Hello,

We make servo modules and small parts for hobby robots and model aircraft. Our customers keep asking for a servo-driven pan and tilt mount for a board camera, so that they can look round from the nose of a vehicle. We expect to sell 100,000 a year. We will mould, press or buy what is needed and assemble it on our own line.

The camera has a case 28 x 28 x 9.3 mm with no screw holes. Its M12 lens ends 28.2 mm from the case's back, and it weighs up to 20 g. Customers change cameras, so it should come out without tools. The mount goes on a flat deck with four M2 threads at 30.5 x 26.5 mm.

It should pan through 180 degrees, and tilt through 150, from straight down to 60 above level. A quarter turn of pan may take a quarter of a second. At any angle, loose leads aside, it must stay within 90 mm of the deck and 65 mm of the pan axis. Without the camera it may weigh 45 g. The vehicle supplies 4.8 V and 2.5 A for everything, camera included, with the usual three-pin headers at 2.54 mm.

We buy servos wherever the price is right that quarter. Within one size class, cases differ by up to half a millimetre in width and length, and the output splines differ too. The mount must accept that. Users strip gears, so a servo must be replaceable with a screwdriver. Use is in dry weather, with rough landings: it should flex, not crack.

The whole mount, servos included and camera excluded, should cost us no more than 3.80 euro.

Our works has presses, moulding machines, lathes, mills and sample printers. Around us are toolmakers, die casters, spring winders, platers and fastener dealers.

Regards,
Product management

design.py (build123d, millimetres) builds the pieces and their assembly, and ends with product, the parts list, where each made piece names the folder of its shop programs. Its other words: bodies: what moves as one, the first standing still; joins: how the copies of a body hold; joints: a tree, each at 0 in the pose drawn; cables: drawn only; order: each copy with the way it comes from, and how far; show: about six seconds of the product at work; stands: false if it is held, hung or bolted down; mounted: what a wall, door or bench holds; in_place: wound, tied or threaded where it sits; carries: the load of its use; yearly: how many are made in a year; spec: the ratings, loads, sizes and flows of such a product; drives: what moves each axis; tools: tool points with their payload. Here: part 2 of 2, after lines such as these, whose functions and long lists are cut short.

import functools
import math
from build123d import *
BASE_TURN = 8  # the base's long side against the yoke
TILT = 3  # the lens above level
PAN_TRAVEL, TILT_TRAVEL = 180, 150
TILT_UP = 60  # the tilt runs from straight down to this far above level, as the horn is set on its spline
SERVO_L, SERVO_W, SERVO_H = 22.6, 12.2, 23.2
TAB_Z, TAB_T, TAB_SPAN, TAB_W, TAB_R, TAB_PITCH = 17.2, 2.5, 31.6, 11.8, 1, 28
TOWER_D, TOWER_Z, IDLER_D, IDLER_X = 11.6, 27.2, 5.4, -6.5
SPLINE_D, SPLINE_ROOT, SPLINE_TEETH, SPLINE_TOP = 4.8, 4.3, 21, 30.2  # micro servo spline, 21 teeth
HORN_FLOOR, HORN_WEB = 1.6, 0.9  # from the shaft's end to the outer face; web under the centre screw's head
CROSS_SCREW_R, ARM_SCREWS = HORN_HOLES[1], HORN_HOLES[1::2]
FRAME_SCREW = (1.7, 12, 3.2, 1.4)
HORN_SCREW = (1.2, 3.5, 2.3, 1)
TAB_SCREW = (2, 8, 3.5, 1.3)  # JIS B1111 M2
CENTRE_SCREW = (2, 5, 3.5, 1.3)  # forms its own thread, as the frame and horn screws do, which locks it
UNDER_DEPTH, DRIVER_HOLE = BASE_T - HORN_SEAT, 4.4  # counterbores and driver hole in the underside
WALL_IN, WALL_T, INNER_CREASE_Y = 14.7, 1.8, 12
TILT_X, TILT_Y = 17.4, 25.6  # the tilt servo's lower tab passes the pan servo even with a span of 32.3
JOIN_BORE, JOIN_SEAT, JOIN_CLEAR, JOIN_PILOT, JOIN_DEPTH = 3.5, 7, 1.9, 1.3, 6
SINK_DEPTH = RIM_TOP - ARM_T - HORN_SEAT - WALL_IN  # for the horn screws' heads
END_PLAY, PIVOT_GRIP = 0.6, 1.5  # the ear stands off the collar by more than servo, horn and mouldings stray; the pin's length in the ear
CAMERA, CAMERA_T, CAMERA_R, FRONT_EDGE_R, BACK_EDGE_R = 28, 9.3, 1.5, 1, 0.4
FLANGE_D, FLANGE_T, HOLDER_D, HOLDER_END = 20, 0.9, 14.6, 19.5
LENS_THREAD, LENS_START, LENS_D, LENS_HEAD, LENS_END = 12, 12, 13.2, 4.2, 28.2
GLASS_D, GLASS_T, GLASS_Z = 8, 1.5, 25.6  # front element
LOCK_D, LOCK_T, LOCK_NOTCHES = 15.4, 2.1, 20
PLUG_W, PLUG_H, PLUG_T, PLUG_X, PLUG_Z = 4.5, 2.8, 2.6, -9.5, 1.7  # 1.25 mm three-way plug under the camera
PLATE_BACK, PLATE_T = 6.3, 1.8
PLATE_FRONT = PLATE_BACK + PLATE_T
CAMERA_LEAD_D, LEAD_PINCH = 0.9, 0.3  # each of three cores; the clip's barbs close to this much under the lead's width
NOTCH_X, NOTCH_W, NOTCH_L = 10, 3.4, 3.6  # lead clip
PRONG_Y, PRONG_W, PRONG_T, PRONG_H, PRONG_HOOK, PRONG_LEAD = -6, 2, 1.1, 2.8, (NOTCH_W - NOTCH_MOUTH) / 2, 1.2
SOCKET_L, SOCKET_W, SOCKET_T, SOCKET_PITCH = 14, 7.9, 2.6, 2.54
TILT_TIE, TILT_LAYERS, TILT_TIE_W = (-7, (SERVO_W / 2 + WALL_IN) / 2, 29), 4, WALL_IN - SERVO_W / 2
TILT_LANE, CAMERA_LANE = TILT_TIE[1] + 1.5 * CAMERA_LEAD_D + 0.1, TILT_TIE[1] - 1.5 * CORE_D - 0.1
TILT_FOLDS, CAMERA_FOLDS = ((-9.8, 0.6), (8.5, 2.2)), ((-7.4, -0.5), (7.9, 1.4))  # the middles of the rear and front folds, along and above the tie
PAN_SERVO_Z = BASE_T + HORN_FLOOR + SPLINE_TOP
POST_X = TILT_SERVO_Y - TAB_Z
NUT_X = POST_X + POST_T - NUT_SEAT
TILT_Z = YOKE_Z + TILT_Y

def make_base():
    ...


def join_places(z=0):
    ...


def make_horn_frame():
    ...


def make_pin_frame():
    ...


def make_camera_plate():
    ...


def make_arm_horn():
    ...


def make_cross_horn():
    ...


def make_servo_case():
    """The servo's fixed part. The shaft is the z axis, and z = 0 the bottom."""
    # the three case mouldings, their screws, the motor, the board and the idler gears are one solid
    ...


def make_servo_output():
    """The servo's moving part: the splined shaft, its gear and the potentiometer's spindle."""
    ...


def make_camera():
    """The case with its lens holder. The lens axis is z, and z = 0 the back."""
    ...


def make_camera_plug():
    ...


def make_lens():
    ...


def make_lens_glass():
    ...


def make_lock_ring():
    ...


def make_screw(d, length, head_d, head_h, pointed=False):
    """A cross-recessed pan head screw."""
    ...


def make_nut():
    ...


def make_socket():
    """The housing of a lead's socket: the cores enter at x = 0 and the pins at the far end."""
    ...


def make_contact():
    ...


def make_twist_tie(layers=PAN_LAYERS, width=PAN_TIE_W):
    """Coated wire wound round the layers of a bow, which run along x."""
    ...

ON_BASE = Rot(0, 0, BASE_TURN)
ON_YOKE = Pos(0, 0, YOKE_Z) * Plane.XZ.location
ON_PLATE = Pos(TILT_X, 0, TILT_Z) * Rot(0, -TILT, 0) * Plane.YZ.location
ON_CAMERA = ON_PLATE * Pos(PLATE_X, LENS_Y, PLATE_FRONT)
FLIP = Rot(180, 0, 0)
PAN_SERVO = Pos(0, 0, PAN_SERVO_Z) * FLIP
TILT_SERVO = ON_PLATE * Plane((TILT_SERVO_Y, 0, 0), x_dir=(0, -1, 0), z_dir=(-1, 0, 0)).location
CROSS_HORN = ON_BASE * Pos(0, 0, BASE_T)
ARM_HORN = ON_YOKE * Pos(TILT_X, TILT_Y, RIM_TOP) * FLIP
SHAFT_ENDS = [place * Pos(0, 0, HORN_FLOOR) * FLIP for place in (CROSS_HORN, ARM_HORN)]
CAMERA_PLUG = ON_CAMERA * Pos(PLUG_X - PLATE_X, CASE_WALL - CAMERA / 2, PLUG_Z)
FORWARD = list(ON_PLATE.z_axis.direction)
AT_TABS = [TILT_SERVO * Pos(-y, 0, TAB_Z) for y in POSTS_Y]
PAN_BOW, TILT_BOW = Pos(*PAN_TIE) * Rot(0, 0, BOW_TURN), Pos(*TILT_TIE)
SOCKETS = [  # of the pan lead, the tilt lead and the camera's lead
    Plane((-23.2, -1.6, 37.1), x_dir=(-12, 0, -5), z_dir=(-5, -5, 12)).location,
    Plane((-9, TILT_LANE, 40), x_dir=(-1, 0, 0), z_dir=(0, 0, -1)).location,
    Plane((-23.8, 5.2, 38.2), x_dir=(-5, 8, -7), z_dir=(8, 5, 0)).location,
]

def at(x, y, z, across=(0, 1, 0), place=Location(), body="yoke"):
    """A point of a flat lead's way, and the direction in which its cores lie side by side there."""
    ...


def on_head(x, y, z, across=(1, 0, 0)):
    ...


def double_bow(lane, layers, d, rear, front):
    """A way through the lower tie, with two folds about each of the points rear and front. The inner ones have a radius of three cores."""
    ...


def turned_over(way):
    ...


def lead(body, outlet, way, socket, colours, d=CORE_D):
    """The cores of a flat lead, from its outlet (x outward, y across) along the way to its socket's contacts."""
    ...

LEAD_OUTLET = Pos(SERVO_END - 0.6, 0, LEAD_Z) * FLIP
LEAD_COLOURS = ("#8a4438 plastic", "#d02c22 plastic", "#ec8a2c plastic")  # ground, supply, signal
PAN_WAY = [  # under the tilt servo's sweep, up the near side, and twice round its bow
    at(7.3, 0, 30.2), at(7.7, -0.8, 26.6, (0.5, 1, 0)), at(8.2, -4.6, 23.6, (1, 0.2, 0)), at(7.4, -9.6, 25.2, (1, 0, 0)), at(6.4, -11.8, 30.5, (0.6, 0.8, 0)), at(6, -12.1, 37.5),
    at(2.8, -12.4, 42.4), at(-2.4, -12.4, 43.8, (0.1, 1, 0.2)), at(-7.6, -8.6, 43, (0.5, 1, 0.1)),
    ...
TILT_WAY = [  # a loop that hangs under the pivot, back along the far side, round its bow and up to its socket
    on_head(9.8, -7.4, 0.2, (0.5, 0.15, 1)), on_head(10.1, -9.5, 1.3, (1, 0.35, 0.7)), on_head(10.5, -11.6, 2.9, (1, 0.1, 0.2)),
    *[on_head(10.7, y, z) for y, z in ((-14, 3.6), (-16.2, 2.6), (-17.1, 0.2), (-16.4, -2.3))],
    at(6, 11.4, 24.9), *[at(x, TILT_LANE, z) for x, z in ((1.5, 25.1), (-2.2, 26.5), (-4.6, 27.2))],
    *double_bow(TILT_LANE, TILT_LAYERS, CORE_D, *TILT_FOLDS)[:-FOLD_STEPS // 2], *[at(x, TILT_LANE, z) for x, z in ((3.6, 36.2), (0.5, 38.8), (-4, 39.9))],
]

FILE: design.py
CAMERA_WAY = [  # under the camera, back through the plate's lead clip, a loop and a wave beside the tilt lead, and round its bow
    on_head(-3.5, -4.7, PLATE_FRONT + 2.4, (-0.3, 0, 1)), on_head(1.5, -5.2, PLATE_FRONT + 5.4, (-0.5, 0, 1)), on_head(NOTCH_X - 5.8, -5.4, PLATE_FRONT + 6.7, (-0.3, 0, 1)),
    on_head(NOTCH_X - 3.2, -5.6, PLATE_FRONT + 6.9, (0.2, 0, 1)), on_head(NOTCH_X - 1, -5.7, PLATE_FRONT + 5.6, (1, 0, 0.9)),
    on_head(NOTCH_X, PRONG_Y, PLATE_FRONT + PRONG_H), on_head(NOTCH_X, -6.4, PLATE_FRONT + 0.4), on_head(NOTCH_X - 0.1, -7.1, PLATE_BACK),
    *[on_head(*p) for p in ((9.2, -8.7, 4.7), (8.1, -10.8, 4.1), (7.5, -13.2, 3.9), (7.5, -15.4, 2.4), (7.5, -16.2, -0.2), (7.5, -15.2, -2.8))],
    at(8.8, 8.1, 28.9), at(6.4, 8.3, 27.9), at(5.3, 8.3, 25.7), *[at(x, CAMERA_LANE, z) for x, z in ((3.9, 23.7), (1.6, 23), (-0.6, 24.1), (-2.4, 26), (-4.6, 26.9))],
    *double_bow(CAMERA_LANE, TILT_LAYERS + 1, CAMERA_LEAD_D, *CAMERA_FOLDS), *[at(x, CAMERA_LANE, z) for x, z in ((-7, 31), (-9.3, 31), (-11.3, 32))],
    at(-12.9, 8.4, 34), at(-14.3, 7, 36.5, (-0.3, 1, 0.3)), at(-16.2, 4.4, 38.6, (-0.3, 0.8, 0.5)), at(-19, 2.8, 39.7, (0, 0.7, 0.8)), at(-21.8, 3.2, 39.5, (0, 0.6, 1)),
]

if __name__ == "__main__":
    case, output, nut, socket, contact = make_servo_case(), make_servo_output(), make_nut(), make_socket(), make_contact()
    frame_screw, horn_screw = make_screw(*FRAME_SCREW, pointed=True), make_screw(*HORN_SCREW, pointed=True)
    tab_screw, centre_screw = make_screw(*TAB_SCREW), make_screw(*CENTRE_SCREW)
    assembly = Compound(children=[
        ON_BASE * make_base(),  # Base-1
        CROSS_HORN * make_cross_horn(),  # Cross horn-1
        ON_YOKE * make_horn_frame(),  # Horn frame-1
        ON_YOKE * make_pin_frame(),  # Pin frame-1
        ARM_HORN * make_arm_horn(),  # Arm horn-1
        ON_PLATE * make_camera_plate(),  # Camera plate-1
        *[place * case for place in (PAN_SERVO, TILT_SERVO)],  # Servo case
        *[place * Pos(0, 0, -SPLINE_TOP) * output for place in SHAFT_ENDS],  # Servo output
        *[place * Pos(0, 0, HORN_WEB) * centre_screw for place in SHAFT_ENDS],  # Centre screw
        *[ON_BASE * Rot(0, 0, 90 * k) * Pos(CROSS_SCREW_R, 0, UNDER_DEPTH) * FLIP * horn_screw for k in range(4)],  # Horn screw
        *[ON_YOKE * Pos(TILT_X - r, TILT_Y, WALL_IN + SINK_DEPTH) * FLIP * horn_screw for r in ARM_SCREWS],  # Horn screw
        *[ON_YOKE * Pos(*place) * FLIP * frame_screw for place in join_places(-JOIN_SEAT)],  # Frame screw
        *[place * Pos(0, 0, TAB_T) * tab_screw for place in AT_TABS],  # Tab screw
        *[place * Pos(0, 0, POST_X - NUT_X) * FLIP * nut for place in AT_TABS],  # Nut
        ON_CAMERA * make_camera(),  # Camera-1
        ON_CAMERA * make_lens(),  # Lens-1
        ON_CAMERA * Pos(0, 0, GLASS_Z) * make_lens_glass(),  # Lens glass-1
        ON_CAMERA * Pos(0, 0, HOLDER_END) * make_lock_ring(),  # Lock ring-1
        CAMERA_PLUG * make_camera_plug(),  # Camera plug-1
        *[place * socket for place in SOCKETS],  # Socket
        *[place * Pos(0, k * SOCKET_PITCH, 0) * contact for place in SOCKETS for k in (-1, 0, 1)],  # Contact
        PAN_BOW * make_twist_tie(),  # Twist tie-1
        TILT_BOW * make_twist_tie(TILT_LAYERS, TILT_TIE_W),  # Lower twist tie-1
    ])


def copies(name, *numbers):
    return [f"{name}-{n}" for n in numbers]


def thread(male, d, pitch, start, end):
    return [{"male": male, "d": d, "pitch": pitch, "from": [0, 0, start], "to": [0, 0, end]}]


BLACK, WHITE = "#1c1b1e plastic", "#dcdcd8 plastic"
SERVO = f"micro servo 9 g, case {SERVO_L} x {SERVO_W}, tabs {TAB_SPAN} long (32.3 at most), 180 degrees of travel, 4.8 V, 1 A at stall, 0.18 N m, 0.12 s per 60 degrees, lead 250"
HORN_UNIT = f"nylon horn as supplied with the servo, {SPLINE_TEETH} teeth, cut to length"
CAMERA_UNIT = "board camera 28 x 28, CMOS 720 x 480, 5 V 0.1 A, lead 200"
LENS_UNIT = "board lens 3.6 mm, M12 x 0.5"
SOCKET_UNIT = "servo lead socket, 3 ways at 2.54 mm, 3 A"
DRIVE = {"rated": 0.06, "peak": 0.18, "speed": 500, "brake": False}  # peak is the stall torque at 4.8 V; rated is an estimate, a third of it
product = {
    "name": "Pan-tilt camera mount",
    "yearly": 100000,
    "pieces": {
        "Base": {"folder": "base", "material": "PA6", "finish": BLACK},
        "Horn frame": {"folder": "horn_frame", "material": "PA6", "finish": BLACK},
        "Pin frame": {"folder": "pin_frame", "material": "PA6", "finish": BLACK},
        "Camera plate": {"folder": "camera_plate", "material": "PA6", "finish": BLACK},
        "Cross horn": {"bought": f"four-arm {HORN_UNIT}", "material": "PA6", "finish": WHITE, "grams": 0.25},
        "Arm horn": {"bought": f"single-arm {HORN_UNIT}", "material": "PA6", "finish": WHITE, "grams": 0.2},
        "Servo case": {"bought": SERVO, "material": "ABS", "finish": "#141316 plastic", "grams": 8.6},
        "Servo output": {"bought": SERVO, "material": "acetal (POM)", "finish": WHITE, "grams": 0.4},
        "Centre screw": {"bought": "thread-forming pan head screw for plastics 2x5", "material": "steel", "finish": "nickel", "grams": 0.2, "threads": thread(True, 2, -0.6, 0, -CENTRE_SCREW[1])},
        "Tab screw": {"bought": "pan head screw JIS B1111 M2x8 with a nylon locking patch", "material": "steel", "finish": "nickel", "grams": 0.25, "threads": thread(True, 2, 0.4, 0, -TAB_SCREW[1])},
        "Nut": {"bought": "ISO4032 M2", "finish": "nickel"},
        "Horn screw": {"bought": "TAPPING 1.2x3.5", "finish": "nickel"},
        "Frame screw": {"bought": "TAPPING 1.7x12", "finish": "nickel"},
        "Camera": {"bought": CAMERA_UNIT, "material": "ABS", "finish": "#242226 plastic", "grams": 8, "threads": thread(False, LENS_THREAD, 0.5, HOLDER_END, CAMERA_T)},
        "Camera plug": {"bought": CAMERA_UNIT, "material": "PA6", "finish": "#eee6d2 plastic", "grams": 0.1},
        "Lens": {"bought": LENS_UNIT, "material": "aluminium 6061-T6", "finish": "black paint", "grams": 3.6, "threads": thread(True, LENS_THREAD, 0.5, LENS_END - LENS_HEAD, LENS_START)},
        "Lens glass": {"bought": LENS_UNIT, "material": "glass", "finish": "clear", "grams": 0.4},
        "Lock ring": {"bought": "lens lock ring M12 x 0.5", "material": "ABS", "finish": BLACK, "grams": 0.2, "threads": thread(False, LENS_THREAD, 0.5, 0, LOCK_T)},
        "Socket": {"bought": SOCKET_UNIT, "material": "PBT-GF30", "finish": BLACK, "grams": 0.25},
        "Contact": {"bought": SOCKET_UNIT, "material": "phosphor bronze", "finish": "brass", "grams": 0.06},
        "Twist tie": {"bought": "twist tie, coated wire 1 x 100", "material": "PVC", "finish": BLACK, "grams": 0.2},  # both ties have a steel core
        "Lower twist tie": {"bought": "twist tie, coated wire 1 x 120", "material": "PVC", "finish": BLACK, "grams": 0.24},
    },
    "bodies": {  # the sockets and ties only hang on the leads, and are counted to the yoke
        "base": ["Base-1", "Cross horn-1", "Servo output-1", "Centre screw-1", *copies("Horn screw", 1, 2, 3, 4)],
        "yoke": ["Horn frame-1", "Pin frame-1", "Arm horn-1", "Servo case-1", "Servo output-2", "Centre screw-2", *copies("Horn screw", 5, 6), *copies("Frame screw", 1, 2),
                 *copies("Socket", 1, 2, 3), *copies("Contact", *range(1, 10)), "Twist tie-1", "Lower twist tie-1"],
        "head": ["Camera plate-1", "Servo case-2", *copies("Tab screw", 1, 2), *copies("Nut", 1, 2), "Camera-1", "Camera plug-1", "Lens-1", "Lens glass-1", "Lock ring-1"],
    },
    # the pan servo is pressed between the crush ribs of the two frames, and each horn onto its spline
    "joins": [["Camera-1", "Camera plate-1", "snap"], ["Servo case-1", "Horn frame-1", "press"], ["Servo case-1", "Pin frame-1", "press"],
              ["Servo output-1", "Cross horn-1", "press"], ["Servo output-2", "Arm horn-1", "press"]],
    "joints": [
        {"name": "pan", "type": "hinge", "on": "base", "moves": "yoke", "at": [0, 0, PAN_SERVO_Z - TOWER_Z], "axis": [0, 0, 1], "range": [BASE_TURN - PAN_TRAVEL / 2, BASE_TURN + PAN_TRAVEL / 2]},
        {"name": "tilt", "type": "hinge", "on": "yoke", "moves": "head", "at": [TILT_X, 0, TILT_Z], "axis": [0, -1, 0], "range": [TILT_UP - TILT_TRAVEL - TILT, TILT_UP - TILT]},
    ],
    "drives": [
        {"joint": "pan", "by": ["Servo case-1", "Servo output-1"], **DRIVE},
        {"joint": "tilt", "by": ["Servo case-2", "Servo output-2"], **DRIVE},
    ],
    "tools": [{"on": "Camera plate-1", "at": list((ON_CAMERA * Pos(0, 0, CAMERA_T)).position), "payload_kg": 0.02}],
    # Supply: one rail, 4.8 to 5 V and 2.1 A at most, from the vehicle's current-limited regulator, which is left out.
    # Pan and tilt: each servo's own board drives its motor (1 A at stall) and reads its potentiometer; its lead brings
    # ground (brown), supply (red) and 1 to 2 ms pulses (orange) from Socket-1 and Socket-2.
    # Camera: 5 V 0.1 A, ground and video in one flat lead, 200 long, from Socket-3; the plate's lead clip grips it and spares its plug
    # There is no brake, fan or stop button: cutting the rail stops both drives.
    # All three leads are drawn tied, as delivered. In use the bows are let out to the vehicle, and the lower tie stays on as the anchor:
    # each lead then has 130 or more beyond the yoke, of which the pan axis takes 80.
    # Each servo lead is 250 long, and is drawn with fewer folds than that takes
    "cables": [
        *lead("yoke", PAN_SERVO * LEAD_OUTLET, PAN_WAY, SOCKETS[0], LEAD_COLOURS),
        *lead("head", TILT_SERVO * LEAD_OUTLET, turned_over(TILT_WAY), SOCKETS[1], LEAD_COLOURS),
        *lead("head", CAMERA_PLUG * Pos(PLUG_W / 2, -PLUG_H, 0) * Rot(-90, 0, 0), turned_over(CAMERA_WAY), SOCKETS[2], [BLACK] * 3, CAMERA_LEAD_D),
    ],
    "order": [
        {"put": ["Base-1"]},
        {"put": ["Cross horn-1"], "from": [0, 0, 1], "travel": 15},
        {"put": copies("Horn screw", 1, 2, 3, 4), "from": [0, 0, -1], "travel": 10},
        {"put": ["Servo case-1", "Servo output-1"], "from": [0, 0, 1], "travel": 15},
        {"put": ["Centre screw-1"], "from": [0, 0, -1], "travel": 12},
        {"put": ["Pin frame-1"], "from": [0, 1, 0], "travel": 20},  # its crush ribs hold it on the pan servo
        {"group": "head", "steps": [  # on the bench; the servo comes from behind, so that its lead passes no post
            {"put": ["Camera plate-1"]},
            {"put": ["Servo case-2", "Servo output-2"], "from": [-v for v in FORWARD], "travel": 20},
            {"put": copies("Nut", 1, 2), "from": [-v for v in FORWARD], "travel": 10},
            {"put": copies("Tab screw", 1, 2), "from": [0, -1, 0], "travel": 25}]},
        {"group": "horn side", "steps": [
            {"put": ["Horn frame-1"]},
            {"put": ["Arm horn-1"], "from": [0, -1, 0], "travel": 10},
            {"put": copies("Horn screw", 5, 6), "from": [0, 1, 0], "travel": 25}]},
        # one arm holds the head on its pin, while the other pushes the horn side onto spigots, tabs and spline
        {"put": ["@head"], "path": [[0, PIVOT_GRIP + 0.05, 0], [25, 0, 0]]},
        {"put": ["@horn side"], "from": [0, -1, 0], "travel": 25},
        {"put": copies("Frame screw", 1, 2), "from": [0, 1, 0], "travel": 25},
        {"put": ["Centre screw-2"], "from": [0, -1, 0], "travel": 10},
        {"group": "camera", "steps": [  # it comes with its lens fitted; the lens is only focused and locked
            {"put": ["Camera-1", "Camera plug-1"]},
            {"group": "lens", "steps": [{"put": ["Lens-1", "Lens glass-1"]}, {"put": ["Lock ring-1"], "from": [-v for v in FORWARD], "travel": 12}]},
            {"put": ["@lens"], "from": FORWARD, "travel": 15}]},
        {"put": ["@camera"], "from": FORWARD, "travel": 20},
        # the sockets come crimped on their leads, and are only laid in place here
        {"put": ["Socket-1", *copies("Contact", 1, 2, 3)], "from": [-1, 0, 0], "travel": 20},
        {"put": ["Socket-2", *copies("Contact", 4, 5, 6)], "from": [0, 0, 1], "travel": 20},
        {"put": ["Socket-3", *copies("Contact", 7, 8, 9)], "from": [0, 1, 0], "travel": 20},
        {"put": ["Lower twist tie-1"], "in_place": "wound"},
        {"put": ["Twist tie-1"], "in_place": "wound"},
    ],
    "show": [
        {"move": {"pan": -75, "tilt": 10}, "seconds": 1.1},
        {"move": {"pan": 20, "tilt": 55}, "seconds": 1.3},
        {"move": {"pan": 90, "tilt": 5}, "seconds": 1.1},
        {"move": {"pan": -20, "tilt": -75}, "seconds": 1.5},
        {"move": {"pan": 0, "tilt": 0}, "seconds": 1},
    ],
    "carries": [{"on": ["Camera plate-1"], "newtons": 0.2}],
    "stands": False,
    "mounted": ["Base-1"],
    "spec": {"grams": 50, "volts": 4.8},  # 37 g with servos, and an estimated 13 g of camera
}
